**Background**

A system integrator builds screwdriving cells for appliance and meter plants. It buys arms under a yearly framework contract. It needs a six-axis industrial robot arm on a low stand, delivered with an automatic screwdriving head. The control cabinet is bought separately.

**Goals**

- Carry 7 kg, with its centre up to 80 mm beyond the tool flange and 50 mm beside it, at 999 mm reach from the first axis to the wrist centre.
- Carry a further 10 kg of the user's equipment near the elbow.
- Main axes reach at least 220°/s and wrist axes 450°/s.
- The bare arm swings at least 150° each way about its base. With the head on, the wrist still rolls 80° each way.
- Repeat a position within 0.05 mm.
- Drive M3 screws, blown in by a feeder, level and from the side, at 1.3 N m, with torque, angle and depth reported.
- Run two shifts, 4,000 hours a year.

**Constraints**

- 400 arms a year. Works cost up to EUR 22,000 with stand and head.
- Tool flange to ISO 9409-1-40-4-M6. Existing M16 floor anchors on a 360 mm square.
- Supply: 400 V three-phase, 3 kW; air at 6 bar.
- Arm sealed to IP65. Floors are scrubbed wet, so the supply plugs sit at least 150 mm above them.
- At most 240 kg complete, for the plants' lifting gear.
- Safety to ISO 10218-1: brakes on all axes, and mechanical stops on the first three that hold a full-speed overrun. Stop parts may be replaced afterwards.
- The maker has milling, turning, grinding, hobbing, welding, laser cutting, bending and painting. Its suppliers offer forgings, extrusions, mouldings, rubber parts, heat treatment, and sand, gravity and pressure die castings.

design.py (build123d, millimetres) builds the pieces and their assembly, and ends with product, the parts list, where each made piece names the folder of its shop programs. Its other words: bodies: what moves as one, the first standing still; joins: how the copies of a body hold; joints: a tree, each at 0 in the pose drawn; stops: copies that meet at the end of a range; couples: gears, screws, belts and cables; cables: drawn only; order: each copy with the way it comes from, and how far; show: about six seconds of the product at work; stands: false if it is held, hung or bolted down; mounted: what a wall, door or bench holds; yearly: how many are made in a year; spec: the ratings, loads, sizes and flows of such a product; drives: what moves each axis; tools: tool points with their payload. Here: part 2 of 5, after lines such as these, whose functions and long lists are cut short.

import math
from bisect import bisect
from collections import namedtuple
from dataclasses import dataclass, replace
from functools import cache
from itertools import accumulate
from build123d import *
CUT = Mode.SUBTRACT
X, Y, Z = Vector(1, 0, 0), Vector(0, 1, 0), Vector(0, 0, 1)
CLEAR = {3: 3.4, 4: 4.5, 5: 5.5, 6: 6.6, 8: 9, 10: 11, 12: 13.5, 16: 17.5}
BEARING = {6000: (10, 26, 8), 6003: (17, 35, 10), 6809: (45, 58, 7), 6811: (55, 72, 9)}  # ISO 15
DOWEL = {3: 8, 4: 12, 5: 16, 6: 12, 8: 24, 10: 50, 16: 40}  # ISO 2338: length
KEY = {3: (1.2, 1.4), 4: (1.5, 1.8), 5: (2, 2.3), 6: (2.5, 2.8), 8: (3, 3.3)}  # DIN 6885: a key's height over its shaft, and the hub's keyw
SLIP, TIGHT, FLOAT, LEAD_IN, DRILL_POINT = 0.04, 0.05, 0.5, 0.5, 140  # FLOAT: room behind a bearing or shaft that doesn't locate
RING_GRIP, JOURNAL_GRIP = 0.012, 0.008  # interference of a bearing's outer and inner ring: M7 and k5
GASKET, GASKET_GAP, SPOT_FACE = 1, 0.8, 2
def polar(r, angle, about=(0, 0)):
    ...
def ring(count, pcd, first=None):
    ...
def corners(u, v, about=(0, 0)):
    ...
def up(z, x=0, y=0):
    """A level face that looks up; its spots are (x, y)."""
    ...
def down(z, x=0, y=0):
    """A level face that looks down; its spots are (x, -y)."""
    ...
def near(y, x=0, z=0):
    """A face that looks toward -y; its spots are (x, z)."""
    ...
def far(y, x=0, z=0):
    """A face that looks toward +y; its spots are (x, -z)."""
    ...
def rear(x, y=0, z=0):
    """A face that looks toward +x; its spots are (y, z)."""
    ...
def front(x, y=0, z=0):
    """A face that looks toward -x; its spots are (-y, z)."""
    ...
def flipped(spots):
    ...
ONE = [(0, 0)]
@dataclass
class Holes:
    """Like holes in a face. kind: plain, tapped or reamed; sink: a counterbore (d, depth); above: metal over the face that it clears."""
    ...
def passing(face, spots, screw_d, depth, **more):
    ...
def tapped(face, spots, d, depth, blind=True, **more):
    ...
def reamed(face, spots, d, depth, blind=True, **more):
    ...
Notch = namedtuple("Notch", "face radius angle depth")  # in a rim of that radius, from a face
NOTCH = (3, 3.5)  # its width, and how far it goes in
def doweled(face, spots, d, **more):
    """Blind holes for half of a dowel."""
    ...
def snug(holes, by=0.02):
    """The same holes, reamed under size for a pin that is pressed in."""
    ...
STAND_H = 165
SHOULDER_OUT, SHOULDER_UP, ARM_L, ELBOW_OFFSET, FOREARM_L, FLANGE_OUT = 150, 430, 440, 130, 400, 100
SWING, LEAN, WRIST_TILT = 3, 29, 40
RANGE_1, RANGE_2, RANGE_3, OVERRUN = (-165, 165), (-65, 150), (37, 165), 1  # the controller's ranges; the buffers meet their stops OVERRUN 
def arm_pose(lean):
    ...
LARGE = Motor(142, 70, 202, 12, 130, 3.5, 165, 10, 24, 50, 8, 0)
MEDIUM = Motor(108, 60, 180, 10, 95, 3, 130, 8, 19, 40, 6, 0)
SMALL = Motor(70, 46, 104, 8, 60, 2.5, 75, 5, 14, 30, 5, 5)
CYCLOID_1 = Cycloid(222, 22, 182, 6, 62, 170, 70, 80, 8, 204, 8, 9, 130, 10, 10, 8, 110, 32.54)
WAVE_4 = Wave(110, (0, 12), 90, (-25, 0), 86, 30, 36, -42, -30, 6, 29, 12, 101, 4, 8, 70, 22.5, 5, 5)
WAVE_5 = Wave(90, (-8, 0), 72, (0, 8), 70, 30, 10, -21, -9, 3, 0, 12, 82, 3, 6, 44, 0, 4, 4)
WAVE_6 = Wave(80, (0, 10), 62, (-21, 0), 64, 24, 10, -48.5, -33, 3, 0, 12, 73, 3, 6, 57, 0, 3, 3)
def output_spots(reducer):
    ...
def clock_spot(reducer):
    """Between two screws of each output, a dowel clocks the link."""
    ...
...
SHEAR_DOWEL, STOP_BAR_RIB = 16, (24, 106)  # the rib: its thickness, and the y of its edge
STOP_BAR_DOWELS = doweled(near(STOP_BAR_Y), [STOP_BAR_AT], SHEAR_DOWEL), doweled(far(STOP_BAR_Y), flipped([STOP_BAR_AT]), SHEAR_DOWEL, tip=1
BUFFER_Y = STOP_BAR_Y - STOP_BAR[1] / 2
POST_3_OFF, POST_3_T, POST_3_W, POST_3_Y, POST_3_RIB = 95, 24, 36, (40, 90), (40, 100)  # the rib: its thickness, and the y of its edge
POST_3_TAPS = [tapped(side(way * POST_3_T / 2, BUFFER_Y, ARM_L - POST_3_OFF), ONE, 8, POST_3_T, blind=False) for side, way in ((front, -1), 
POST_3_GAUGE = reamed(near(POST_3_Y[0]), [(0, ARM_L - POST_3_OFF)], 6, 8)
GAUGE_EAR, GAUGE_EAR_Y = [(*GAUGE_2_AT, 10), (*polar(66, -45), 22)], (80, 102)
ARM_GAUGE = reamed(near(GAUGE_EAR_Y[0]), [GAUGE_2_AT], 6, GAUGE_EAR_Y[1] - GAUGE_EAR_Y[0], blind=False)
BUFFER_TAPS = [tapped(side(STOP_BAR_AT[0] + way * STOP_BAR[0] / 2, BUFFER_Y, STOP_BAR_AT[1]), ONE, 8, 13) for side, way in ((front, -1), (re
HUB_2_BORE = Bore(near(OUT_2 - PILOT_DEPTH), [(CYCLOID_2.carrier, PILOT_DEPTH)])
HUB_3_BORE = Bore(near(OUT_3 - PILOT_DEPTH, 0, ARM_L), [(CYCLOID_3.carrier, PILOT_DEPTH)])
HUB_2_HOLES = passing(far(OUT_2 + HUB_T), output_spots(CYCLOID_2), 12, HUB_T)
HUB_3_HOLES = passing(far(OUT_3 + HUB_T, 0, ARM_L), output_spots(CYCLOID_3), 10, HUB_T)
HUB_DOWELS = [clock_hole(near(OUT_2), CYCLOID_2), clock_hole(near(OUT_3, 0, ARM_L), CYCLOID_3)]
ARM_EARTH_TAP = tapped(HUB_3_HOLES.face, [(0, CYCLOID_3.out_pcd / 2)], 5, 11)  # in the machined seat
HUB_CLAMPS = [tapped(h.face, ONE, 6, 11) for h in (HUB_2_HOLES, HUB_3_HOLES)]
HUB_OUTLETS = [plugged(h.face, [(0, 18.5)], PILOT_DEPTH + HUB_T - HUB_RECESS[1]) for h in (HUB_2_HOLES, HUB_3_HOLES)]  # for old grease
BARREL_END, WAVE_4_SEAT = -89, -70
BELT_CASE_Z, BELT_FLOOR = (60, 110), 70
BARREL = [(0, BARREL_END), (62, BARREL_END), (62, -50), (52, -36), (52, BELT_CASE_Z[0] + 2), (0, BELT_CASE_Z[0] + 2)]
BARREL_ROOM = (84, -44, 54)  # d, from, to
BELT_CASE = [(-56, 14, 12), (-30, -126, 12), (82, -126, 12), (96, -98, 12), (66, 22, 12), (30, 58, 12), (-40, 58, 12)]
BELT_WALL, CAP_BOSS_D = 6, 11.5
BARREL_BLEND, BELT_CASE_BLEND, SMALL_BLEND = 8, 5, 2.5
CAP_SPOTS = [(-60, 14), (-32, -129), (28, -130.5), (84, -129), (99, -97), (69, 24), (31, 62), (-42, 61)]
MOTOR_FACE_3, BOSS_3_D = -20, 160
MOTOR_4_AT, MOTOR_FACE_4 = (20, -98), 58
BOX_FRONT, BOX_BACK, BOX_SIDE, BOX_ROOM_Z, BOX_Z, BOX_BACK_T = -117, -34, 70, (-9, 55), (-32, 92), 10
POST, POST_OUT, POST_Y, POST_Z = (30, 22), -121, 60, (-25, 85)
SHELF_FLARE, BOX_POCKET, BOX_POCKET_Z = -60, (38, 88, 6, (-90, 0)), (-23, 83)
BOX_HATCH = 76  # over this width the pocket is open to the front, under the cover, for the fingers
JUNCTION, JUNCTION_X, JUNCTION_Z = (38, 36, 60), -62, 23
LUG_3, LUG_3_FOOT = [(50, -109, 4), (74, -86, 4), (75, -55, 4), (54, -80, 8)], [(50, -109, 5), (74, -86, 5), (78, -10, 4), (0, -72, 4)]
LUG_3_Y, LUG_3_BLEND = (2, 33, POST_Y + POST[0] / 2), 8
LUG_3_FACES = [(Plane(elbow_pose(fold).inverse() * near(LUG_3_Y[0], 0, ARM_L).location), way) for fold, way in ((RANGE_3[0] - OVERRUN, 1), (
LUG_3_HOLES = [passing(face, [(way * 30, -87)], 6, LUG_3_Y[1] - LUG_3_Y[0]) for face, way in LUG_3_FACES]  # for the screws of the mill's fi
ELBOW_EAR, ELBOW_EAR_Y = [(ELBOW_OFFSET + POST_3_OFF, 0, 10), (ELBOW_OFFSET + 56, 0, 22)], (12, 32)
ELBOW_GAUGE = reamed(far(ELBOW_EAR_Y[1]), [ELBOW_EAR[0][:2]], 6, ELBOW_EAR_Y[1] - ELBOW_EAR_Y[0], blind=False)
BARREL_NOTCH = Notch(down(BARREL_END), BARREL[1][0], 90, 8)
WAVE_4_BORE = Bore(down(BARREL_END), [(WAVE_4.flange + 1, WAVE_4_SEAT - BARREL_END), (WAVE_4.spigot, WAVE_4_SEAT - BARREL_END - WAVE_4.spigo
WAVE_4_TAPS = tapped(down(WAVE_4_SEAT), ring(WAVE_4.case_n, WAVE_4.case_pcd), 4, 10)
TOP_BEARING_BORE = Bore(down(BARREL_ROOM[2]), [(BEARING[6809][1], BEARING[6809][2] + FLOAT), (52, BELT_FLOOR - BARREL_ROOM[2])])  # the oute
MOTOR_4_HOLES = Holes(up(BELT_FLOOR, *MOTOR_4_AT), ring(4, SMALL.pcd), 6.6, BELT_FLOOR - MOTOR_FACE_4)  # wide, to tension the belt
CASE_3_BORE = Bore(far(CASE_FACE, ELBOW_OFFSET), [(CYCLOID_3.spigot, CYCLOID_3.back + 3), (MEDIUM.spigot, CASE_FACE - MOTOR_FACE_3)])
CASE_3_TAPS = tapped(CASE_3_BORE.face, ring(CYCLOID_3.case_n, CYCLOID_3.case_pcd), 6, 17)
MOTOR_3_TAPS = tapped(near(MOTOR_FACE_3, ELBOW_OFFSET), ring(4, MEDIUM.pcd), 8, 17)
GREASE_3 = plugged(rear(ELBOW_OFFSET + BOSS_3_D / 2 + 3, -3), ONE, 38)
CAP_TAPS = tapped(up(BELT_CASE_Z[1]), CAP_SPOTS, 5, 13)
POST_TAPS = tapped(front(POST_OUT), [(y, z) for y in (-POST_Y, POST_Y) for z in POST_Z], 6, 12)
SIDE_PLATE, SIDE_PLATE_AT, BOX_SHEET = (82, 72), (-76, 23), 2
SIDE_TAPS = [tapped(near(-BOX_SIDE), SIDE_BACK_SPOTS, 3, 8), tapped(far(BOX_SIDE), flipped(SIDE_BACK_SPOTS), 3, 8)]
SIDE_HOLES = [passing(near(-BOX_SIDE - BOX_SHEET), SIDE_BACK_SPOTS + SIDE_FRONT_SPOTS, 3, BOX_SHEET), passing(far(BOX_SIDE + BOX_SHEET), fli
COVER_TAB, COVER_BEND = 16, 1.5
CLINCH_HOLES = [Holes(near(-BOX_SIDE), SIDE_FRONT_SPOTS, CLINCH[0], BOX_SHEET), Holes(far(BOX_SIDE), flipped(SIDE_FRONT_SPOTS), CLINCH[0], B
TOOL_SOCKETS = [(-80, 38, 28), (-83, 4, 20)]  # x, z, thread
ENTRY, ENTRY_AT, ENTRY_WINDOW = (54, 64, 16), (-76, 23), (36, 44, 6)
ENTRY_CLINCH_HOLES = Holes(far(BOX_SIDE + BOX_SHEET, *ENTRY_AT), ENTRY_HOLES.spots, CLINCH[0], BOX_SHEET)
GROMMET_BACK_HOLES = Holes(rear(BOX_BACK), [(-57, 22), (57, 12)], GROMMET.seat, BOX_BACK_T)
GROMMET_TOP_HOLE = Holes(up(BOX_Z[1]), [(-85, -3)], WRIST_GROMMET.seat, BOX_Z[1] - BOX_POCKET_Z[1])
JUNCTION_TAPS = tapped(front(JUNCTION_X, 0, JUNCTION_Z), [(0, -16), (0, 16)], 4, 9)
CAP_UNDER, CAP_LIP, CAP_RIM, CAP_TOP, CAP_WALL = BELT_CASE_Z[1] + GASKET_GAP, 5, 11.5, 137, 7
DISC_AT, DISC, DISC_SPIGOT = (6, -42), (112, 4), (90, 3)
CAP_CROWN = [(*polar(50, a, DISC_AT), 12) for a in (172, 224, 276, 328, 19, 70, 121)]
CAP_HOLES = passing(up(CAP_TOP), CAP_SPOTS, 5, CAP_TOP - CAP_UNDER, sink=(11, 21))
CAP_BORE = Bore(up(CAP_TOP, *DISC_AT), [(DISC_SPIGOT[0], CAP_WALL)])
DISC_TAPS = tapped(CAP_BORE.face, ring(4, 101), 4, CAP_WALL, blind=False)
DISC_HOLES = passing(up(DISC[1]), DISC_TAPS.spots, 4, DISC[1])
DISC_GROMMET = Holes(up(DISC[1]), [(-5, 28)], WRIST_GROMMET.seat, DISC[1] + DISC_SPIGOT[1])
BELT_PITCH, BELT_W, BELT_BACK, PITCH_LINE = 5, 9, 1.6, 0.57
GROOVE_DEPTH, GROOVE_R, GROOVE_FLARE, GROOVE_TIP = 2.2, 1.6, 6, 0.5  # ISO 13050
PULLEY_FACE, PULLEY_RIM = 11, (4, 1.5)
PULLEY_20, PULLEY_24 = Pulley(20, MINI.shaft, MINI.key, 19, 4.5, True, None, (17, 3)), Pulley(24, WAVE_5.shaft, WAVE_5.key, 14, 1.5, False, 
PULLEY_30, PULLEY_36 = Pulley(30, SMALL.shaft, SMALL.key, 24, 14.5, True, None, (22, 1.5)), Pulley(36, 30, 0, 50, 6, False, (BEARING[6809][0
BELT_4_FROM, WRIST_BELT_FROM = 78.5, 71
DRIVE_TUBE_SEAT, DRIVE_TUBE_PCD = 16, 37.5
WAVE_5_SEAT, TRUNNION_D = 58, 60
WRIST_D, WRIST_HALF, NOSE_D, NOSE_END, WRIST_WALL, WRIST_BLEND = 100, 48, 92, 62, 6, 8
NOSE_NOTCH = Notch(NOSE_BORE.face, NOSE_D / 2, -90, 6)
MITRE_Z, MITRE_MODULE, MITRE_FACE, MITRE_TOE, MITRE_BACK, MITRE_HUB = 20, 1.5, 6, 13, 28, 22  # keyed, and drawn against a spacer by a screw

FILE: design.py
CROSS_SHAFT, CROSS_SHAFT_WAIST = (WAVE_6.shaft, MITRE_TOE + FLOAT, WAVE_5_SEAT - WAVE_5.shaft_z), 13  # d, from and to along -y
# ISO 9409-1-40-4-M6
FLANGE_D, FLANGE_PCD, FLANGE_RECESS, FLANGE_PIN, FLANGE_FOOT = 50, 40, (25, 6), 6, (66, 6)
FLANGE_T = FLANGE_OUT - NOSE_END - WAVE_6.out
FLANGE_HOLES = passing(up(FLANGE_FOOT[1]), output_spots(WAVE_6), 3, FLANGE_FOOT[1])
FLANGE_CLOCK = snug(reamed(up(FLANGE_FOOT[1]), clock_spot(WAVE_6), WAVE_6.dowel, FLANGE_FOOT[1], blind=False), 0.01)
FLANGE_NOTCH = Notch(down(0), FLANGE_FOOT[0] / 2, -NOSE_NOTCH.angle, FLANGE_FOOT[1] + 0.5)
FLANGE_TAPS = tapped(up(FLANGE_T), ring(4, FLANGE_PCD), 6, FLANGE_T, blind=False)
FLANGE_DOWEL = reamed(up(FLANGE_T), [(FLANGE_PCD / 2, 0)], FLANGE_PIN, 7)

# ---------------------------------------------------------------- Screwdriving head; level, from the wrist centre
TOOL_W, TOOL_TOP, TOOL_T, TOOL_FRONT, TOOL_BACK = 60, -146, 10, -272, -14
TOOL_UNDER = TOOL_TOP - TOOL_T
WEDGE_COLLAR, WEDGE_SPIGOT, WEDGE_SEAT = 7, 4, 148
WEDGE_LONG = (TOOL_W / 2 * math.sin(math.radians(WRIST_TILT)) - TOOL_TOP) / math.cos(math.radians(WRIST_TILT))
WEDGE_SHORT = WEDGE_LONG - TOOL_W * math.tan(math.radians(WRIST_TILT))
WEDGE_HOLES = passing(down(-WEDGE_LONG), FLANGE_TAPS.spots, 6, WEDGE_LONG - FLANGE_OUT, sink=(11, WEDGE_LONG - WEDGE_SEAT))
WEDGE_DOWEL = reamed(up(-FLANGE_OUT), FLANGE_DOWEL.spots, FLANGE_PIN, 7)
WEDGE_SPOTS = [(x, y) for x in (-140, -118) for y in (-24.5, 24.5)]  # a key reaches them past the carriage, so the head comes off whole
WEDGE_TAPS = tapped(Plane(Rot(0, -WRIST_TILT, 0) * down(TOOL_TOP).location), WEDGE_SPOTS, 4, 12)
WEDGE_PINS = doweled(WEDGE_TAPS.face, [(-96, -24), (-96, 24)], 5)
TOOL_PLATE_PINS = reamed(down(TOOL_UNDER), WEDGE_PINS.spots, WEDGE_PINS.d, TOOL_T, blind=False)
GUSSET = [(-66, TOOL_TOP), (TOOL_BACK, TOOL_TOP), (TOOL_BACK, -112), (-36, -112)]
GUSSET_SPOTS = [(-32, -22), (-32, 22)]
GUSSET_TAPS = tapped(down(TOOL_TOP), GUSSET_SPOTS, 5, 12)
RAIL, RAIL_W, RAIL_H, RAIL_SPOTS = (-165, -20), 12, 8, [(x, 0) for x in range(-155, -20, 25)]  # MGN12
SLIDER, SLIDER_X, SLIDER_UNDER, STROKE = (45, 27, 10), -56, TOOL_UNDER - 13, 50
SLIDER_SPOTS = corners(10, 10, (SLIDER_X, 0))
RAIL_TAPS = tapped(down(TOOL_UNDER), RAIL_SPOTS, 3, TOOL_T, blind=False)
RAIL_HOLES = passing(down(TOOL_UNDER - RAIL_H), RAIL_SPOTS, 3, RAIL_H, sink=(6, 4.5))
SIDE_PIN, SIDE_PIN_OUT = 3, 2.5  # rail and slider are each set against two dowels
RAIL_PINS = reamed(down(TOOL_UNDER), [(x, -(RAIL_W + SIDE_PIN) / 2) for x in (-155, -30)], SIDE_PIN, DOWEL[SIDE_PIN] - SIDE_PIN_OUT + 0.5)
SLIDER_PINS = reamed(up(SLIDER_UNDER), [(SLIDER_X + x, (SLIDER[1] + SIDE_PIN) / 2) for x in (-16, 16)], SIDE_PIN, RAIL_PINS.depth)
WEDGE_PLATE_HOLES = passing(down(TOOL_UNDER), WEDGE_SPOTS, 4, TOOL_T)
GUSSET_PLATE_HOLES = passing(down(TOOL_UNDER), GUSSET_SPOTS, 5, TOOL_T)
SPARE_HOLES = Holes(down(TOOL_UNDER), [(x, y) for x in (-222, -199, -176) for y in (-23, 23)], 6.6, TOOL_T)
SPARE_TAPS = tapped(down(TOOL_UNDER), [(-240, 0), (-180, 0)], 4, TOOL_T, blind=False)
BRACKET_T, BRACKET_SPOTS, SPINDLE_Z = 12, [(-18, TOOL_TOP - TOOL_T / 2), (18, TOOL_TOP - TOOL_T / 2)], -232
BRACKET = [(26, TOOL_TOP - 4, 4), (-26, TOOL_TOP - 4, 4), (0, SPINDLE_Z, 19)]
BRACKET_TAPS = tapped(front(TOOL_FRONT), BRACKET_SPOTS, 4, 10)
BRACKET_HOLES = passing(front(TOOL_FRONT - BRACKET_T), BRACKET_SPOTS, 4, BRACKET_T)
BRACKET_PINS = [doweled(side(TOOL_FRONT), [(y, BRACKET_SPOTS[0][1]) for y in (-9, 9)], 4) for side in (front, rear)]  # in the plate, and in the bracket
JAW_THREAD = 16
JAW_SEAT = reamed(BRACKET_HOLES.face, [(0, SPINDLE_Z)], JAW_THREAD, BRACKET_T, blind=False)
CARRIAGE, CARRIAGE_W, CARRIAGE_T, CLAMP_X, CLAMP_UNDER, CLAMP_SLIT = (-134, -34), 50, 17, (-108, -78), -262, 3
CARRIAGE_NOSE_W = 40
ROD_Z, SPINDLE_D = SLIDER_UNDER - 10, 36
CARRIAGE_HOLES = passing(down(SLIDER_UNDER - CARRIAGE_T), SLIDER_SPOTS, 3, CARRIAGE_T)
ROD_TAP = tapped(rear(CARRIAGE[1], 0, ROD_Z), ONE, 6, 12)
PINCH_AT = [(sum(CLAMP_X) / 2, CLAMP_UNDER + 6)]
PINCH_HOLE = passing(near(-CARRIAGE_W / 2), PINCH_AT, 4, CARRIAGE_W / 2)
PINCH_TAP = tapped(far(CARRIAGE_W / 2), flipped(PINCH_AT), 4, CARRIAGE_W / 2, blind=False)
CYLINDER_PLATE, CYLINDER_PLATE_T, CYLINDER_NOSE = (48, -194, -112), 6, 16  # ISO 6432, bore 16
CYLINDER_PLATE_SPOTS = [(-12, -124), (12, -124)]
CYLINDER_PLATE_TAPS = tapped(rear(TOOL_BACK), CYLINDER_PLATE_SPOTS, 5, 12)
CYLINDER_PLATE_HOLES = passing(rear(TOOL_BACK + CYLINDER_PLATE_T), CYLINDER_PLATE_SPOTS, 5, CYLINDER_PLATE_T)
CYLINDER_D, SENSOR, SENSOR_FROM = 18, (62, 8, 8), 18  # a sensor on the barrel's far side reads the piston's place over the whole stroke
SENSOR_BAND, SENSOR_BANDS = (6, 0.5), (26, 66)  # width and thickness; where they lie
SPINDLE_NOSE, SPINDLE_END, BIT_HOLDER, BIT_TIP = -122, 153, -144, -280
BIT_SHANK = (6.35, 11)  # ISO 1173


# ================================================================ Features, added to the part being built
def polygon(points, at=Plane.XY):
    return at * Face(Wire.make_polygon([(u, v, 0) for u, v in points]))


def level(builder, z):
    """The edges that lie level at height z."""
    return builder.edges().filter_by(lambda edge: all(abs((edge @ t).Z - z) < 0.01 for t in (0, 0.3, 0.6, 1)))


def blend(builder, radius, where=lambda middle: True):
    """Rounds the seam that the last feature has made, or the part of it that where picks."""
    fillet([edge for edge in builder.edges(Select.NEW) if where(edge @ 0.5)], radius)


def hull(circles, inset=0, at=Plane.XY):
    """The outline round circles (u, v, r) that are listed anticlockwise."""
    circles = [(u, v, r - inset) for u, v, r in circles]
    pairs = list(zip(circles, circles[1:] + circles[:1]))
    normals = [math.degrees(math.atan2(b[1] - a[1], b[0] - a[0]) - math.acos((a[2] - b[2]) / math.dist(a[:2], b[:2]))) for a, b in pairs]
    edges = []
    for (a, b), here, then in zip(pairs, normals, normals[1:] + normals[:1]):
        edges.append(Edge.make_line(polar(a[2], here, a), polar(b[2], here, b)))
        edges.append(Edge.make_three_point_arc(*(polar(b[2], here + (then - here) % 360 * k / 2, b) for k in range(3))))
    return at * Face(Wire(edges))


def oblong(width, height, radius, about=(0, 0)):
    return [(*c, radius) for c in corners(width / 2 - radius, height / 2 - radius, about)]


def turned(profile, at=Plane.XY, mode=Mode.ADD):
    """Revolves a profile of (r, z) about the z axis of a plane."""
    revolve(at * polygon(profile, Plane.XZ), Axis(at.origin, at.z_dir), mode=mode)


def rod(d, start, end, at=Plane.XY, spots=ONE, mode=Mode.ADD):
    with Locations(*(at.location * Pos(u, v, (start + end) / 2) for u, v in spots)):
        Cylinder(d / 2, abs(end - start), mode=mode)


def slab(x0, x1, y0, y1, z0, z1, mode=Mode.ADD):
    with Locations(((x0 + x1) / 2, (y0 + y1) / 2, (z0 + z1) / 2)):
        Box(abs(x1 - x0), abs(y1 - y0), abs(z1 - z0), mode=mode)


def prism(face, way, mode=Mode.ADD):
    extrude(face, way.length, dir=way.normalized(), mode=mode)


def drill(*sets):
    for h in sets:
        r, top = h.d / 2, h.above + 0.01
        mouth = [(h.sink[0] / 2, top), (h.sink[0] / 2, -h.sink[1]), (r, -h.sink[1])] if h.sink[0] else [(r, top)]
        if not h.blind:
            end = [(r, -h.depth - 0.5), (0, -h.depth - 0.5)]
        else:
            pilot = [(h.drill_d / 2, -h.depth), (h.drill_d / 2, -h.drill_depth)] if h.kind != "plain" else []
            end = [(r, -h.depth), *pilot, (0, -h.drill_depth - h.point)]
        cutter = Solid.revolve(polygon([(0, top), *mouth, *end], Plane.XZ), 360, Axis.Z)
        add([h.face.location * Pos(u, v) * cutter for u, v in h.spots], mode=CUT)


def bore(*bores):
    for b in bores:
        mouth = b.steps[0][0] / 2
        profile, top = [(0, 0), (mouth + LEAD_IN, 0)], LEAD_IN
        for d, depth in b.steps:
            profile += [(d / 2, -top), (d / 2, -depth)]
            top = depth
        turned([*profile, (0, -top)], b.face, CUT)


def notch(n):
    width, deep = NOTCH
    prism(hull([(*polar(n.radius + way * (deep - width / 2), n.angle), width / 2) for way in (-1, 1)], at=n.face), n.face.z_dir * -n.depth, CUT)


def key_outline(width, start, end):
    """A parallel key, or its seat, on +x of a shaft along z."""
    return hull([(0, start + width / 2, width / 2), (0, end - width / 2, width / 2)], at=rear(0))


def keyway(d, width, start, end):
    slab(0, d / 2 + KEY[width][1], -width / 2, width / 2, start, end, CUT)


def stepped(*steps):
    """The (r, z) line of diameters (d, from, to) that follow each other, with a lead-in at both ends."""
    line = [p for d, a, b in steps for p in ((d / 2, a), (d / 2, b))]
    (r0, z0), (r1, z1) = line[0], line[-1]
    return [(r0 - LEAD_IN, z0), (r0, z0 + LEAD_IN), *line[1:-1], (r1, z1 - LEAD_IN), (r1 - LEAD_IN, z1)]


def hollow(*steps):
    """The same for a bore."""
    line = stepped(*steps)
    return [(line[1][0] + LEAD_IN, line[0][1]), *line[1:-1], (line[-2][0] + LEAD_IN, line[-1][1])]


Round = namedtuple("Round", "outside inside")  # a turned piece: two (r, z) lines with z rising; inside is empty if it is solid


def turn(shape):
    inside = shape.inside or [(0, shape.outside[0][1]), (0, shape.outside[-1][1])]
    turned([*shape.outside, *reversed(inside)])


def involute(teeth, module, radius):
    """Half the angle that a 20 degree tooth spans at a radius."""
    pitch, pressure = module * teeth / 2, math.radians(20)
    here = math.acos(min(pitch * math.cos(pressure) / radius, 1))
    return math.degrees((math.pi * module / 2 - BACKLASH) / (2 * pitch) + math.tan(pressure) - pressure - math.tan(here) + here)


def spur(teeth, at=Plane.XY):
    """The outline of a spur gear with a tooth on +x."""
    pitch = MODULE * teeth / 2
    root, step, edges = pitch - 1.25 * MODULE, 360 / teeth, []
    radii = [pitch + MODULE * k for k in (-0.85, -0.45, 0, 0.5, 1)]
    flank = [(r, involute(teeth, MODULE, r)) for r in radii]
    foot = min(flank[0][1] + math.degrees(0.12 * MODULE / root), step / 2 - math.degrees(0.05 / root))
    for k in range(teeth):
        a = k * step
        left, right = ([polar(r, a + side * half) for r, half in flank] for side in (-1, 1))
        edges += [Edge.make_line(polar(root, a - foot), left[0]), Edge.make_three_point_arc(*left[::2]),
                  Edge.make_three_point_arc(left[-1], polar(radii[-1], a), right[-1]), Edge.make_three_point_arc(*right[::-2]),
                  Edge.make_line(right[0], polar(root, a + foot)), Edge.make_line(polar(root, a + foot), polar(root, a + step - foot))]
    return at * Face(Wire(edges))


def section(x, y0, y1, z0, z1, n, mid):
    """A rounded outline across X: y0 to y1 wide at height mid, z0 to z1 high, drafted from mid."""
    y, half, edges = (y0 + y1) / 2, (y1 - y0) / 2, []
    for high in (z1 - mid, z0 - mid):
        lean = min(math.tan(math.radians(2 * DRAFT)) * abs(high), 0.6 * half)
        turns = [k * math.pi / 400 for k in range(401)]
        rise = [abs(math.sin(t)) ** (2 / n) if 0 < k < 400 else 0 for k, t in enumerate(turns)]
        fine = [Vector(x, y + (half - lean * r) * math.copysign(abs(math.cos(t)) ** (2 / n), math.cos(t)), mid + high * r) for t, r in zip(turns, rise)]
        run = [0, *accumulate((b - a).length for a, b in zip(fine, fine[1:]))]
        spots = [(bisect(run, s := run[-1] * k / 12) - 1, s) for k in range(1, 12)]
        points = [fine[0], *(fine[i] + (fine[i + 1] - fine[i]) * ((s - run[i]) / (run[i + 1] - run[i])) for i, s in spots), fine[-1]]
        ways = [Vector(0, -lean, way * high).normalized() * (run[-1] / 12) for way in (1, -1)]
        edges.append(Edge.make_spline(points, ways, parameters=list(range(13)), scale=False))
    return Wire(edges)


def barrel_end(row, way):
    """Rows that close an end as a barrel about Z."""
    x, y0, y1, z0, z1, n, mid = row
    y, radius, rows = (y0 + y1) / 2, (y1 - y0) / 2, []
    for f in (0.12, 0.2, 0.3, 0.4, 0.5, 0.6, 0.7, 0.8, 0.87, 0.93, 0.97, 0.99, 1):
        high = 1 - (1 - f) ** 4 * 1.3
        rows.append((x + way * radius * (1 - math.sqrt(1 - f * f)), y - radius * f, y + radius * f, mid + (z0 - mid) * high, mid + (z1 - mid) * high, n, mid))
    return rows


def evened(rows, count=36):
    """Rows at even steps, on curves that pass through the given ones and never overshoot them."""
    steps = [math.hypot(b[0] - a[0], max(abs(v - u) for u, v in zip(a[1:5], b[1:5]))) for a, b in zip(rows, rows[1:])]
    rates = [[(v - u) / h for u, v in zip(a, b)] for a, b, h in zip(rows, rows[1:], steps)]
    slopes = [rates[0], *([2 * p * q / (p + q) if p * q > 0 else 0 for p, q in zip(a, b)] for a, b in zip(rates, rates[1:])), rates[-1]]
    for i in range(count):
        s, k = i * sum(steps) / (count - 1), 0
        while k < len(steps) - 1 and s > steps[k]:
            s, k = s - steps[k], k + 1
        t, h = s / steps[k], steps[k]
        yield [(1 + 2 * t) * (1 - t) ** 2 * a + t * (1 - t) ** 2 * h * p + t * t * (3 - 2 * t) * b + t * t * (t - 1) * h * q for a, b, p, q in zip(rows[k], rows[k + 1], slopes[k], slopes[k + 1])]


@cache
def arm_loft(wall=0):
    """The skin of the upper arm, or with a wall the room inside it."""
    rows = [(x, y0 + wall, y1 - wall, z0 + wall, z1 - wall, n, mid) for x, y0, y1, z0, z1, n, mid in ARM_ROWS]
    first, last = (rows[0][0] + wall, *rows[0][1:]), (rows[-1][0] - wall, *rows[-1][1:])
    rows = [*barrel_end(first, 1), *rows[1:-1], *reversed(barrel_end(last, -1))]
    return Solid.make_loft([Plane((0, 0, 0), Z, Y) * section(*row) for row in evened(rows)])


# ================================================================ Stand and base
def make_stand_plate():
    with BuildPart() as part:
        prism(hull(oblong(STAND_PLATE, STAND_PLATE, 4)), -Z * STAND_PLATE_T)
        rod(STAND_HOLE, -STAND_PLATE_T, 0, mode=CUT)
        drill(STAND_TAPS, snug(STAND_DOWELS))
    return part.part


def make_stand_column():
    with BuildPart() as part:
        with BuildSketch(up(FLOOR_T - STAND_H)):
            RectangleRounded(COLUMN, COLUMN, COLUMN_R)
            RectangleRounded(COLUMN - 2 * COLUMN_WALL, COLUMN - 2 * COLUMN_WALL, COLUMN_R - COLUMN_WALL, mode=CUT)
        extrude(amount=STAND_H - FLOOR_T - STAND_PLATE_T)
    return part.part


def make_stand_rib():
    """From the column's corner along +x; its inner corners are cut off for the column's welds."""
    (foot, top), low, high = STAND_RIB, FLOOR_T - STAND_H, -STAND_PLATE_T
    with BuildPart() as part:
        with BuildSketch(near(0)):
            Polygon((WELD_RELIEF, low), (foot, low), (foot, low + STAND_RIB_T), (top, high), (WELD_RELIEF, high), (0, high - WELD_RELIEF), (0, low + WELD_RELIEF), align=None)
        extrude(amount=STAND_RIB_T / 2, both=True)
    return part.part


def make_stand_floor():
    with BuildPart() as part:
        prism(hull(oblong(FLOOR, FLOOR, COLUMN_R), at=up(-STAND_H)), Z * FLOOR_T)
        rod(STAND_HOLE, 0, FLOOR_T, up(-STAND_H), mode=CUT)
        drill(ANCHOR_HOLES)
    return part.part


def base_room(past=0):
    """The hollow of the base, open below and behind; past lengthens it into core prints."""
    with BuildPart(mode=Mode.PRIVATE) as room:
        turned([(r, z or -past) for r, z in BASE_ROOM])
        prism(hull(oblong(2 * (BOX_HALF - BOX_WALL), BOX_H - 2 * BOX_WALL, 10), at=rear(0, 0, BOX_H / 2)), X * (BOX_END + past))
        turned([(LEDGE_R, -past), (BOTTOM_D / 2 + 5, -past), (BOTTOM_D / 2 + 5, LEDGE_H + 4), (LEDGE_R, LEDGE_H)], mode=CUT)
        start, end, y, z, half = EARTH_LUG
        slab(start, end, y - half, y + half, BOX_WALL, z + half, CUT)
        for x, y, z in (seat.position for seat in HARNESS_TAPS.seats()):
            slab(x - HARNESS_LUG[1], x, y - HARNESS_LUG[0] / 2, y + HARNESS_LUG[0] / 2, BOX_WALL, z + HARNESS_LUG[0] / 2, CUT)
    return room.part


@cache
def base_outside():
    half, side = FOOT / 2, FOOT / 2 - FOOT_CORNER
    with BuildPart(mode=Mode.PRIVATE) as part:
        turned(BASE_OUTSIDE)
        with BuildSketch():
            Polygon((half, side), (side, half), (-side, half), (-half, side), (-half, -side), (-side, -half), (side, -half), (half, -side), align=None)
        extrude(amount=NECK_TOP, taper=DRAFT, mode=Mode.INTERSECT)
        lean = BOX_H * math.tan(math.radians(DRAFT))
        prism(hull([(BOX_HALF - lean - 10, BOX_H - 10, 10), (10 + lean - BOX_HALF, BOX_H - 10, 10), (10 - BOX_HALF, -10, 10), (BOX_HALF - 10, -10, 10)], at=rear(50)), X * (BOX_END - 50))
        split(bisect_by=Plane.XY)
        fillet(level(part, BOX_H).filter_by(GeomType.CIRCLE), BOX_BLEND)
        prism(polygon(STOP_LUG, near(-STOP_LUG_W / 2)), Y * STOP_LUG_W)
        width, face, *heights = OUTLET_PAD
        loft([hull(oblong(width, 20, 4, (0, face - 10)), (z - OUTLET_Z) * lean / BOX_H, up(z)) for z in heights], ruled=True)
        for spot in FOOT_HOLES.spots:
            turned([(0, 0), (BOLT_RELIEF / 2, 0), (BOLT_RELIEF / 2 + 2, 40), (0, 40)], up(FOOT_T, *spot), CUT)
    return part.part


@cache
def base_casting():
    with BuildPart(mode=Mode.PRIVATE) as part:
        add(base_outside())
        add(base_room(1), mode=CUT)
    return part.part

def make_base():
    with BuildPart() as part:
        add(base_casting())
        bore(CARRIER_BORE, BOTTOM_BORE)
        drill(FOOT_HOLES, BASE_DOWELS, CARRIER_HOLES, PANEL_TAPS, BOTTOM_TAPS, EARTH_TAP, HARNESS_TAPS, CARRIER_DOWEL, BASE_GAUGE, OUTLET_WELL, OUTLET_WAY, OUTLET_1)
    return part.part


def make_harness_clamp():
    reach, half = HARNESS_EAR
    with BuildPart() as part:
        with BuildSketch(HARNESS_FACE):
            add(hull([(0, 0, HARNESS_CLAMP_D / 2), *((*spot, HARNESS_LUG[0] / 2) for spot in HARNESS_FEET)]))
            with Locations((reach / 2, 0)):
                RectangleRounded(reach, 2 * half, 2)
                Rectangle(reach, HARNESS_SLIT, mode=CUT)
            Circle(TUBE_SEAL_BORE / 2, mode=CUT)
        extrude(amount=HARNESS_CLAMP_T)
        drill(HARNESS_HOLES, HARNESS_PINCH_HOLE, HARNESS_PINCH_TAP)
    return part.part


def make_bottom_cover():
    with BuildPart() as part:
        rod(BOTTOM_D, -BOTTOM_T, 0, BOTTOM_HOLES.face)
        drill(BOTTOM_HOLES)
    return part.part


def make_bottom_gasket():
    with BuildPart() as part:
        rod(BOTTOM_D, 0, GASKET, BOTTOM_TAPS.face)
        rod(2 * LEDGE_R, 0, GASKET, BOTTOM_TAPS.face, mode=CUT)
        rod(BOTTOM_HOLES.d, 0, GASKET, BOTTOM_TAPS.face, BOTTOM_TAPS.spots, CUT)
    return part.part


def make_panel():
    with BuildPart() as part:
        prism(hull(oblong(*PANEL, 6), at=PANEL_FACE), -X * PANEL_T)
        for c in (POWER, SIGNAL):
            prism(hull(oblong(c.length - MULTIPOLE_WINDOW[0], MULTIPOLE_WINDOW[1], 2, c.at), at=PANEL_FACE), -X * PANEL_T, CUT)
        rod(AIR_INLET_D + 0.4, -PANEL_T, 0, PANEL_FACE, [AIR_INLET_AT], CUT)
        drill(PANEL_HOLES, *MULTIPOLE_TAPS)
    return part.part


def make_panel_gasket():
    face = rear(BOX_END, 0, BOX_H / 2)
    with BuildPart() as part:
        prism(hull(oblong(*PANEL, 6), at=face), X * GASKET)
        prism(hull(oblong(2 * (BOX_HALF - BOX_WALL), BOX_H - 2 * BOX_WALL, 10), at=face), X * GASKET, CUT)
        rod(PANEL_HOLES.d, 0, GASKET, face, PANEL_SPOTS, CUT)
    return part.part


def make_battery_board():
    with BuildPart() as part:
        slab(-BOARD[0] / 2, BOARD[0] / 2, -BOARD[1] / 2, BOARD[1] / 2, 0, BOARD_T)
        rod(3.2, 0, BOARD_T, spots=BOARD_HOLES, mode=CUT)
        rod(2.65, 0, BOARD_T, up(0, *HOLDER_AT), HOLDER_PEGS, CUT)
    return part.part


def turned_piece(shape, *holes):
    with BuildPart() as part:
        turn(shape)
        drill(*holes)
    return part.part


TUBE_FOOT = DECK_UNDER - TUBE_RIM[1]
CABLE_TUBE = Round(stepped((TUBE_RIM[0], TUBE_FOOT, DECK_UNDER), (TUBE_SEAT + TUBE_GRIP, DECK_UNDER, CARRIER_SEAT - 1), (TUBE_D, CARRIER_SEAT - 1, TUBE_TOP)),
                   [(TUBE_BORE / 2 + TUBE_FLARE, TUBE_FOOT), (TUBE_BORE / 2, TUBE_FOOT + 2 * TUBE_FLARE), (TUBE_BORE / 2, TUBE_TOP - 2 * TUBE_FLARE), (TUBE_BORE / 2 + TUBE_FLARE, TUBE_TOP)])


def make_cable_tube():
    return turned_piece(CABLE_TUBE)


# ================================================================ Turret
def make_gear_plate():
    with BuildPart() as part:
        prism(hull(GEAR_CASE, at=up(PLATE_UNDER)), Z * PLATE_T)
        bore(CASE_1_BORE, IDLER_LOW_BORE, NEEDLE_BORE, STOP_BORE)
        drill(CASE_1_HOLES, RIM_TAPS, snug(PLATE_PINS), PLATE_GAUGE, INDEX_HOLE)
    return part.part


STOP_PIN = Round(stepped((STOP_SHANK[0], -STOP_COLLAR[1] - STOP_SHANK[1], -STOP_COLLAR[1]), (STOP_COLLAR[0], -STOP_COLLAR[1], 0), (STOP_SPIGOT[0] - SLIP, 0, STOP_SPIGOT[1])), [])


def make_stop_pin():
    with BuildPart() as part:
        turn(STOP_PIN)
        fillet(level(part, -STOP_COLLAR[1]).filter_by(GeomType.CIRCLE).sort_by(SortBy.RADIUS)[0], STOP_ROOT)
        drill(STOP_TAP)
    return part.part


def stop_block(outline, tap, lean):
    """A stop of axis 2, which the buffer in that hole meets flat at that lean."""
    with BuildPart(mode=Mode.PRIVATE) as block:
        prism(polygon(outline, near(STOP_Y[0])), Y * (STOP_Y[1] - STOP_Y[0]))
        split(bisect_by=Plane(arm_pose(lean) * tap.face.offset(BUFFER[1]).location))
        fillet(block.edges(), STOP_ROUND)
    return block.part


@cache
def turret_casting():
    rib_face = Plane((*RIB_FROM, 0), (*polar(1, RIB_ANGLE), 0), (*polar(1, RIB_ANGLE - 90), 0))
    with BuildPart(mode=Mode.PRIVATE) as rib:
        with BuildSketch(rib_face):
            with BuildLine():
                ThreePointArc(*RIB_TOP)
                Polyline(RIB_TOP[-1], (RIB_TOP[-1][0], CEILING + 8), (0, CEILING + 8), RIB_TOP[0])
            make_face()
        extrude(amount=RIB_T / 2, both=True)
        fillet(rib.edges().filter_by(GeomType.CIRCLE), RIB_T / 2 - 2)
        rod(RIB_WINDOW[2], -RIB_T, RIB_T, rib_face, [RIB_WINDOW[:2]], CUT)
    with BuildPart(mode=Mode.PRIVATE) as shoulder:
        turned(BOSS, far(0, *SHOULDER))
        fillet(shoulder.edges().filter_by(GeomType.CIRCLE).filter_by_position(Axis.Y, MOTOR_FACE_2, CASE_FACE - 1), BOSS_ROUND)
        prism(hull(oblong(PAD_2, PAD_2, PAD_CORNER), at=near(MOTOR_FACE_2, *SHOULDER)), Y * 30)
        blend(shoulder, PAD_BLEND)
    with BuildPart(mode=Mode.PRIVATE) as pocket:
        loft([hull(circles, at=up(z)) for z, circles in WEB_POCKET.items()], ruled=True)
        extrude(hull(WEB_COVES, at=near(0)), GEAR_CASE[0][2], both=True, mode=Mode.INTERSECT)
        rod(WEB_HOLE.sink[0] + 12, *WEB_POCKET, spots=WEB_HOLE.spots, mode=CUT)
    with BuildPart(mode=Mode.PRIVATE) as part:
        prism(hull(GEAR_CASE, at=up(SPLIT)), Z * (CASE_CROWN[0][0] - SPLIT))
        loft([hull(GEAR_CASE, inset, up(z)) for z, inset in CASE_CROWN], ruled=True)
        fillet([edge for z, _ in CASE_CROWN[:2] for edge in level(part, z)], CROWN_ROUND)
        add(stop_block(STOP_POST, BUFFER_TAPS[1], RANGE_2[0] - OVERRUN))
        blend(part, PAD_BLEND)
        pad = oblong(PAD_1, PAD_1, 12, PINION_AT)
        loft([hull(oblong(PAD_1_NECK[1], PAD_1_NECK[1], 36, (PINION_AT[0] - 6, PINION_AT[1])), at=up(PAD_1_NECK[0])), hull(pad, at=up(PAD_1_UNDER))], ruled=True)
        blend(part, NECK_BLEND)
        loft([hull(circles, at=up(z)) for z, circles in WEB.items()])  # it flares into case and boss; like the small lugs on top, it has no further blend
        add(shoulder.part)
        add(rib.part)
        prism(hull(EYE_LUG, at=near(EYE_LUG_Y[0])), Y * (EYE_LUG_Y[1] - EYE_LUG_Y[0]))
        x, y, top, length, width, height = ZERO_PAD
        prism(hull(oblong(length, width, 6, (x, y)), at=up(top)), -Z * height)
        prism(hull(PLUG_BOSS, at=GREASE_2.face), -Z * 20)
        prism(hull(pad, at=up(PAD_1_UNDER)), Z * (MOTOR_FACE_1 - PAD_1_UNDER))
        prism(hull(INLET_BOSS, at=GREASE_1.face), Y * (INLET_Y[1] - INLET_Y[0]))
        turned(PAD_1_FUNNEL, up(0, *PINION_AT), CUT)
        add(pocket.part, mode=CUT)
        loft([hull(GEAR_ROOM, at=up(SPLIT)), hull(GEAR_ROOM, 2, up(CEILING))], ruled=True, mode=CUT)
        fillet(level(part, CEILING), CEILING_BLEND)
        fillet([edge for edge in level(part, CASE_TOP).filter_by(GeomType.LINE) if abs((edge % 0).dot(rib_face.z_dir)) < 0.01], RIB_BLEND)
        rod(TUBE_SEAL_BOSS[0], CEILING + 10, TUBE_SEAL_BOSS[1])
        add(stop_block(STOP_PAD, BUFFER_TAPS[0], RANGE_2[1] + OVERRUN))
    return part.part


def make_turret():
    with BuildPart() as part:
        add(turret_casting())
        bore(IDLER_HIGH_BORE, SEAL_BORE, MOTOR_1_BORE, CASE_2_BORE)
        drill(RIM_HOLES, WEB_HOLE, STOP_PIN_HOLE, GAUGE_1_WAY, TURRET_GAUGE, RIM_PINS, MOTOR_1_TAPS, CASE_2_TAPS, MOTOR_2_TAPS, EYE_HOLE, ZERO_HOLE, GREASE_1, GREASE_2, TURRET_CLAMP)
    return part.part


def tip_d(teeth):
    return MODULE * (teeth + 2)


CENTRE_SEAT, CENTRE_JOURNAL, CENTRE_END = SLEEVE_TOP - GEAR_FROM, CEILING - GEAR_FROM, CEILING - GEAR_FROM + BEARING[6811][2]
CENTRE_GEAR = Round([(tip_d(CENTRE_Z) / 2, 0), *stepped((tip_d(CENTRE_Z), 0, GEAR_W), (CENTRE_HUB, GEAR_W, CENTRE_JOURNAL), (BEARING[6811][0] + JOURNAL_GRIP, CENTRE_JOURNAL, CENTRE_END))[2:]],
                    hollow((CYCLOID_1.bore, 0, CENTRE_SEAT), (CENTRE_BORE, CENTRE_SEAT, CENTRE_END)))
IDLER = Round([(tip_d(IDLER_Z) / 2, 0), (tip_d(IDLER_Z) / 2, GEAR_W)], hollow((IDLER_BORE, 0, GEAR_W)))
IDLER_HOLES = Holes(up(GEAR_W), ring(6, 88), 24, GEAR_W)  # to lighten it
PINION_JOURNAL, PINION_SEAT = NEEDLE_BEARING[0] - 0.01, PINION_L - PINION_SINK[1]
PINION_DEPTH = LARGE.shaft_l - PINION_GAP
KEYWAY_L = PINION_DEPTH - PINION_RELIEF[1]
PINION = Round(stepped((PINION_SLEEVE[0], 0, PINION_SLEEVE[1]), (PINION_NECK, PINION_SLEEVE[1], PINION_L - PINION_FACE), (tip_d(PINION_Z), PINION_L - PINION_FACE, PINION_L), (PINION_JOURNAL, PINION_L, PINION_END)),
               hollow((LARGE.shaft, 0, KEYWAY_L), (PINION_RELIEF[0], KEYWAY_L, PINION_DEPTH), (CLEAR[8], PINION_DEPTH, PINION_SEAT), (PINION_SINK[0], PINION_SEAT, PINION_END)))
JOURNAL_D, JOURNAL_L = BEARING[6003][0] + JOURNAL_GRIP, BEARING[6003][2]
IDLER_SHAFT = Round(stepped((JOURNAL_D, SPLIT - JOURNAL_L, SPLIT), (22, SPLIT, SPLIT + 2), (28, SPLIT + 2, GEAR_FROM), (IDLER_BORE + TIGHT, GEAR_FROM, CEILING), (JOURNAL_D, CEILING, CEILING + JOURNAL_L)), [])


def make_centre_gear():
    with BuildPart() as part:
        prism(spur(CENTRE_Z), Z * GEAR_W)
        turned([(0, GEAR_W), *CENTRE_GEAR.outside[2:], (0, CENTRE_END)])
        turned([(0, 0), *CENTRE_GEAR.inside, (0, CENTRE_END)], mode=CUT)
        drill(CENTRE_GEAR_HOLES)
    return part.part


def make_idler():
    with BuildPart() as part:
        prism(spur(IDLER_Z), Z * GEAR_W)
        turned([(0, 0), *IDLER.inside, (0, GEAR_W)], mode=CUT)
        drill(IDLER_HOLES)
    return part.part


def make_idler_shaft():
    return turned_piece(IDLER_SHAFT)


def make_pinion():
    with BuildPart() as part:
        turned([(0, 0), *PINION.outside[:5], (0, PINION_L - PINION_FACE)])
        prism(spur(PINION_Z, up(PINION_L - PINION_FACE)), Z * PINION_FACE)
        turned([(0, PINION_L), *PINION.outside[7:], (0, PINION_END)])
        turned([(0, 0), *PINION.inside, (0, PINION_END)], mode=CUT)
        keyway(LARGE.shaft, LARGE.key, 0, KEYWAY_L)
    return part.part


# ================================================================ Upper arm
def arm_scoop(hub, way, start, mouth):
    """What opens the cable tunnel over a hub."""
    outline = [(0, -SCOOP_HALF), (0, -start), (SCOOP_H, SCOOP_H / math.tan(math.radians(SCOOP_SLOPE)) - start), (SCOOP_H, -SCOOP_HALF)]
    with BuildPart(mode=Mode.PRIVATE) as scoop:
        extrude(polygon([(y, way * along) for y, along in outline], rear(0, SCOOP_Y, hub)), SCOOP_HALF, both=True)
        rod(mouth, 0, SCOOP_H, far(SCOOP_Y, 0, hub))
    return scoop.part


def arm_rib(along, thick, edge):
    """A rib from wall to wall, behind a stop."""
    with BuildPart(mode=Mode.PRIVATE) as rib:
        add(arm_loft(ARM_WALL / 2))
        slab(-ARM_L, ARM_L, STOP_BAR_Y, edge, along - thick / 2, along + thick / 2, Mode.INTERSECT)
    return rib.part


@cache
def arm_casting():
    """A hollow link; the harness runs through it from hub to hub."""
    with BuildPart(mode=Mode.PRIVATE) as part:
        add(arm_loft())
        loft([hull(circles, at=near(y)) for y, circles in ARM_BLOCK.items()], ruled=True)
        blend(part, ARM_BLEND)
        loft([hull(circles, at=near(y)) for y, circles in ARM_RIDGE.items()], ruled=True)
        prism(hull(oblong(POST_3_T, POST_3_W, 3, POST_3_GAUGE.spots[0]), at=POST_3_GAUGE.face), Y * (POST_3_Y[1] - POST_3_Y[0]))
        blend(part, ARM_BLEND)
        add(arm_loft(ARM_WALL), mode=CUT)
        loft([hull(circles, at=near(y)) for y, circles in ARM_BLOCK_ROOM.items()], ruled=True, mode=CUT)
        loft([hull(oblong(STOP_BAR[0] - 24 + grow, STOP_BAR[2] + grow, 6, STOP_BAR_AT), at=near(STOP_BAR_Y + rise)) for rise, grow in ((0, 0), (26, 3))], ruled=True)
        add([arm_rib(STOP_BAR_AT[1], *STOP_BAR_RIB), arm_rib(ARM_L - POST_3_OFF, *POST_3_RIB)])
        prism(hull(GAUGE_EAR, at=ARM_GAUGE.face), Y * ARM_GAUGE.depth)
        add([arm_scoop(*scoop) for scoop in SCOOPS], mode=CUT)
        for hub, d in ((HUB_2_BORE, HUB_2_D), (HUB_3_BORE, HUB_3_D)):
            thick = PILOT_DEPTH + HUB_T
            turned([(0, 0), (d / 2 - 2, 0), (d / 2, -0.7 * thick), (d / 2 - 8, -thick), (0, -thick)], hub.face)
            rod(HUB_RECESS[0], -HUB_RECESS[1], 0, hub.face, mode=CUT)
    return part.part


def make_upper_arm():
    with BuildPart() as part:
        add(arm_casting())
        bore(HUB_2_BORE, HUB_3_BORE)
        drill(HUB_2_HOLES, HUB_3_HOLES, *HUB_DOWELS, STOP_BAR_TAPS, STOP_BAR_DOWELS[0], POST_3_TAPS[0], POST_3_GAUGE, ARM_GAUGE, ARM_EARTH_TAP, *HUB_CLAMPS, *HUB_OUTLETS)
    return part.part


def make_stop_bar():
    with BuildPart() as part:
        with Locations((STOP_BAR_AT[0], BUFFER_Y, STOP_BAR_AT[1])):
            Box(*STOP_BAR)
        drill(STOP_BAR_HOLES, STOP_BAR_DOWELS[1], *BUFFER_TAPS)
    return part.part


# ================================================================ Elbow
def stop_lug(face, way):
    """A lug that stops axis 3, blended into its foot."""
    under, root, top = LUG_3_Y
    lug, foot = (hull([(way * x, z, r) for x, z, r in outline[::way]], at=face) for outline in (LUG_3, LUG_3_FOOT))
    with BuildPart(mode=Mode.PRIVATE) as part:
        slab(-ARM_L, ARM_L, under, root, -ARM_L, ARM_L)
        prism(lug, Y * (top - under))
        blend(part, LUG_3_BLEND, lambda middle: middle.Y > under + 1)
        prism(foot, Y * (top - under), Mode.INTERSECT)
    return part.part

@cache
def elbow_casting():
    low, high = BELT_CASE_Z
    axis_3 = near(MOTOR_FACE_3, ELBOW_OFFSET)
    frame, cheek = (BOX_FRONT, BOX_BACK, -BOX_SIDE, BOX_SIDE), polygon([(20, -80), (ELBOW_OFFSET - 20, -70), (ELBOW_OFFSET - 20, low + 2), (20, low + 2)], near(MOTOR_FACE_3 + 6))
    with BuildPart(mode=Mode.PRIVATE) as boss:
        rod(BOSS_3_D, MOTOR_FACE_3 + 3, CASE_FACE, far(0, ELBOW_OFFSET))
        prism(cheek, Y * (CASE_FACE - MOTOR_FACE_3 - 9))
        blend(boss, SMALL_BLEND)
    with BuildPart(mode=Mode.PRIVATE) as belt_case:
        loft([hull(BELT_CASE, inset, up(z)) for z, inset in ((low, 2.5), (low + 3, 0), (high, 0))], ruled=True)
        turned(BARREL)
        blend(belt_case, BELT_CASE_BLEND)
    with BuildPart(mode=Mode.PRIVATE) as cove:  # between the belt case and the top of the box
        slab(-200, 200, -200, 200, BOX_ROOM_Z[1], BOX_Z[1])
        prism(hull(BELT_CASE, at=up(low)), Z * (high - low))
        blend(cove, BELT_CASE_BLEND)
        slab(*frame, low + 3, high, Mode.INTERSECT)
    with BuildPart(mode=Mode.PRIVATE) as part:
        turned(BARREL)
        prism(cheek, Y * (CASE_FACE - MOTOR_FACE_3 - 9))
        blend(part, BARREL_BLEND, lambda middle: middle.Z < low)
        slab(*frame, *BOX_Z)  # the frame of the junction box, with a post at each corner for an extra load
        blend(part, SMALL_BLEND, lambda middle: BOX_Z[0] < middle.Z < low)
        add([boss.part, belt_case.part, cove.part])
        prism(hull(oblong(MEDIUM.size + 2, MEDIUM.size + 2, 10), at=axis_3), Y * 12)
        rod(22, -12, 0, GREASE_3.face)
        prism(hull(ELBOW_EAR, at=near(ELBOW_EAR_Y[0])), Y * ELBOW_GAUGE.depth)
        add([stop_lug(face, way) for face, way in LUG_3_FACES])
        prism(hull(oblong(SMALL.size, SMALL.size, 6, MOTOR_4_AT), at=up(MOTOR_FACE_4)), Z * (low - MOTOR_FACE_4))
        shelf = oblong(BOX_BACK - BOX_FRONT - 4, 2 * BOX_SIDE - 4, 8, ((BOX_FRONT + BOX_BACK) / 2, 0))
        loft([hull(shelf, at=up(BOX_Z[0])), hull([(-8, 8, 48), (-12, 8, 48), (-12, -8, 48), (-8, -8, 48)], at=up(SHELF_FLARE))], ruled=True)
        for spot in POST_TAPS.spots:
            prism(hull(oblong(*POST, 4, spot), at=POST_TAPS.face), X * 24)
        slab(BOX_FRONT, BOX_BACK - BOX_BACK_T, -BOX_SIDE, BOX_SIDE, *BOX_ROOM_Z, CUT)
        rod(2 * BARREL[3][0], *BOX_ROOM_Z)
        slab(JUNCTION_X, BOX_BACK - BOX_BACK_T, -10, 10, *BOX_ROOM_Z)
        prism(hull(BELT_CASE, BELT_WALL, up(BELT_FLOOR)), Z * (high - BELT_FLOOR), CUT)
        rod(CAP_BOSS_D, BELT_FLOOR, high, spots=CAP_SPOTS)
        rod(*BARREL_ROOM, mode=CUT)
        rod(SMALL.spigot + 3, MOTOR_FACE_4, BELT_FLOOR, spots=[MOTOR_4_AT], mode=CUT)
        prism(hull(oblong(*BOX_POCKET), at=up(BOX_POCKET_Z[0])), Z * (BOX_POCKET_Z[1] - BOX_POCKET_Z[0]), CUT)
        slab(BOX_FRONT, BOX_POCKET[3][0], -BOX_HATCH / 2, BOX_HATCH / 2, BOX_ROOM_Z[1], BOX_POCKET_Z[1], CUT)
    return part.part


def make_elbow():
    with BuildPart() as part:
        add(elbow_casting())
        bore(WAVE_4_BORE, TOP_BEARING_BORE, CASE_3_BORE)
        drill(WAVE_4_TAPS, MOTOR_4_HOLES, CASE_3_TAPS, MOTOR_3_TAPS, GREASE_3, CAP_TAPS, POST_TAPS, *SIDE_TAPS, GROMMET_BACK_HOLES, GROMMET_TOP_HOLE, JUNCTION_TAPS, ELBOW_GAUGE, *LUG_3_HOLES)
        notch(BARREL_NOTCH)
    return part.part


def cap_outside():
    with BuildPart(mode=Mode.PRIVATE) as part:
        loft([hull(BELT_CASE, 0, up(CAP_UNDER)), hull(BELT_CASE, 0.3, up(CAP_UNDER + CAP_LIP)), hull(CAP_CROWN, 0, up(CAP_TOP))], ruled=True)
    return part.part


def cap_room():
    with BuildPart(mode=Mode.PRIVATE) as room:
        loft([hull(BELT_CASE, CAP_RIM, up(CAP_UNDER)), hull(CAP_CROWN, 7, up(CAP_TOP - CAP_WALL))], ruled=True)
    return room.part


def make_cap():
    with BuildPart() as part:
        add(cap_outside())
        add(cap_room(), mode=CUT)
        bore(CAP_BORE)
        drill(CAP_HOLES, DISC_TAPS)
    return part.part


def make_cap_gasket():
    face = up(BELT_CASE_Z[1])
    with BuildPart() as part:
        prism(hull(BELT_CASE, at=face), Z * GASKET)
        prism(hull(BELT_CASE, BELT_WALL, face), Z * GASKET, CUT)
        rod(CAP_BOSS_D, 0, GASKET, face, CAP_SPOTS)
        rod(CAP_HOLES.d, 0, GASKET, face, CAP_SPOTS, CUT)
    return part.part


def make_disc_gasket():
    with BuildPart() as part:
        rod(DISC[0], 0, GASKET)
        rod(DISC_SPIGOT[0], 0, GASKET, mode=CUT)
        rod(DISC_HOLES.d, 0, GASKET, spots=DISC_HOLES.spots, mode=CUT)
    return part.part


DISC_SHAPE = Round(stepped((DISC_SPIGOT[0] - 0.2, -DISC_SPIGOT[1], 0), (DISC[0], 0, DISC[1])), [])


def make_disc():
    return turned_piece(DISC_SHAPE, DISC_HOLES, DISC_GROMMET)


def box_cover_face():
    """The upper and the lower wing on the front of the box cover, each as (y, z) corners."""
    y, (z0, z1), (low, high) = POST_Y - POST[0] / 2 - 1, BOX_Z, BOX_ROOM_Z
    return [(y, high - 1), (y, z1), (-y, z1), (-y, high - 1)], [(-y, low + 1), (-y, z0), (y, z0), (y, low + 1)]


def make_box_cover():
    out, (low, high), radius = BOX_FRONT - BOX_SHEET, BOX_ROOM_Z, COVER_BEND + BOX_SHEET
    with BuildPart() as part:
        slab(out, out + COVER_TAB, -BOX_SIDE, BOX_SIDE, low + 1, high - 1)
        fillet(part.edges().filter_by(Axis.Z).group_by(Axis.X)[0], radius)
        inner = oblong(4 * COVER_TAB, 2 * (BOX_SIDE - BOX_SHEET), COVER_BEND, (BOX_FRONT + 2 * COVER_TAB, 0))
        prism(hull(inner, at=up(low)), Z * (high - low), CUT)
        for wing in box_cover_face():
            prism(polygon(wing, rear(out)), X * BOX_SHEET)
        drill(*CLINCH_HOLES)
    return part.part


def make_socket_plate():
    face = near(-BOX_SIDE - BOX_SHEET)
    with BuildPart() as part:
        prism(hull(oblong(*SIDE_PLATE, 2, SIDE_PLATE_AT), at=face), Y * BOX_SHEET)
        for x, z, d in TOOL_SOCKETS:
            rod(d + 0.4, -BOX_SHEET, 0, face, [(x, z)], CUT)
        drill(SIDE_HOLES[0])
    return part.part


def make_gland_plate():
    face = near(BOX_SIDE)
    with BuildPart() as part:
        prism(hull(oblong(*SIDE_PLATE, 2, SIDE_PLATE_AT), at=face), Y * BOX_SHEET)
        prism(hull(oblong(*ENTRY_WINDOW, ENTRY_AT), at=face), Y * BOX_SHEET, CUT)
        drill(SIDE_HOLES[1], ENTRY_CLINCH_HOLES)
    return part.part


def pulley_d(p):
    return p.teeth * BELT_PITCH / math.pi - 2 * PITCH_LINE


def pulley_l(p):
    return p.hub_l + PULLEY_RIM[1] + PULLEY_FACE


def pulley_teeth(p):
    """Where the toothed face starts and ends."""
    start = p.hub_l + (0 if p.rim_out else PULLEY_RIM[1])
    return start, start + PULLEY_FACE


def pulley_shape(p):
    """From the hub's end, at z = 0."""
    end, (start, stop) = pulley_l(p), pulley_teeth(p)
    rim = round(pulley_d(p) + PULLEY_RIM[0]), *((stop, end) if p.rim_out else (p.hub_l, start))
    steps = sorted([(p.hub, 0, p.hub_l), (pulley_d(p), start, stop), rim], key=lambda step: step[1])
    d, depth = p.seat or p.recess
    return Round(stepped(*steps), hollow((d, 0, depth), (p.bore, depth, end)) if p.seat else hollow((p.bore, 0, end - depth), (d, end - depth, end)))


def groove_line(p):
    """One side of the groove on +x: the centre of its root, where the flank starts and ends, the centre of the tip's radius, and where that meets the outside."""
    outside = pulley_d(p) / 2
    root = (outside - GROOVE_DEPTH + GROOVE_R, 0)
    foot = polar(GROOVE_R + GROOVE_TIP, 90 + GROOVE_FLARE, root)
    along = root[0] * math.cos(math.radians(GROOVE_FLARE))
    flank = math.sqrt(along ** 2 + (outside - GROOVE_TIP) ** 2 - math.hypot(*foot) ** 2) - along
    tip = polar(flank, GROOVE_FLARE, foot)
    return root, polar(GROOVE_R, 90 + GROOVE_FLARE, root), polar(GROOVE_TIP, GROOVE_FLARE - 90, tip), tip, polar(outside, math.degrees(math.atan2(tip[1], tip[0])))


def pulley(p, *holes):
    root, start, end, _, land = groove_line(p)
    with BuildSketch(mode=Mode.PRIVATE) as groove:
        with BuildLine():
            RadiusArc(polar(GROOVE_R, 180, root), start, GROOVE_R)
            Line(start, end)
            RadiusArc(end, land, -GROOVE_TIP)
            Polyline(land, (land[0] + 1, land[1]), (land[0] + 1, 0))
            mirror(about=Plane.XZ)
        make_face()
    with BuildPart() as part:
        turn(pulley_shape(p))
        with BuildSketch(up(pulley_teeth(p)[0])):
            with PolarLocations(0, p.teeth):
                add(groove.sketch)
        extrude(amount=PULLEY_FACE, mode=CUT)
        if p.key:
            keyway(p.bore, p.key, 0, pulley_l(p))
        drill(*holes)
    return part.part


TUBE_PULLEY_HOLES = passing(up(pulley_l(PULLEY_36)), ring(4, DRIVE_TUBE_PCD), 4, pulley_l(PULLEY_36) - PULLEY_36.seat[1])


def make_pulley_20():
    return pulley(PULLEY_20)


def make_pulley_24():
    return pulley(PULLEY_24)


def make_pulley_30():
    return pulley(PULLEY_30)


def make_pulley_36():
    return pulley(PULLEY_36, TUBE_PULLEY_HOLES)


DRIVE_TUBE_FOOT, DRIVE_TUBE_FLOOR = WAVE_4_SEAT - WAVE_4.shaft_z - DRIVE_TUBE_SEAT + 4, WAVE_4_SEAT - WAVE_4.shaft_z + FLOAT
TOP_BEARING, TUBE_PULLEY_Z = BARREL_ROOM[2], BELT_4_FROM - (PULLEY_FACE - BELT_W) / 2 - pulley_teeth(PULLEY_36)[0]
DRIVE_TUBE_TOP = TUBE_PULLEY_Z + PULLEY_36.seat[1]
DRIVE_TUBE = Round(stepped((49, DRIVE_TUBE_FOOT, DRIVE_TUBE_FOOT + DRIVE_TUBE_SEAT), (38, DRIVE_TUBE_FOOT + DRIVE_TUBE_SEAT, TOP_BEARING - 4), (47.5, TOP_BEARING - 4, TOP_BEARING),
                           (BEARING[6809][0] + JOURNAL_GRIP, TOP_BEARING, TOP_BEARING + 8), (PULLEY_36.seat[0] - SLIP, TOP_BEARING + 8, DRIVE_TUBE_TOP)),
                   hollow((WAVE_4.shaft, DRIVE_TUBE_FOOT, DRIVE_TUBE_FLOOR), (PULLEY_36.bore, DRIVE_TUBE_FLOOR, DRIVE_TUBE_TOP)))
DRIVE_TUBE_TAP = tapped(rear(DRIVE_TUBE.outside[1][0], 0, DRIVE_TUBE_FOOT + 6), ONE, 5, 7, blind=False)
TUBE_PULLEY_TAPS = tapped(up(DRIVE_TUBE_TOP), TUBE_PULLEY_HOLES.spots, 4, 11)
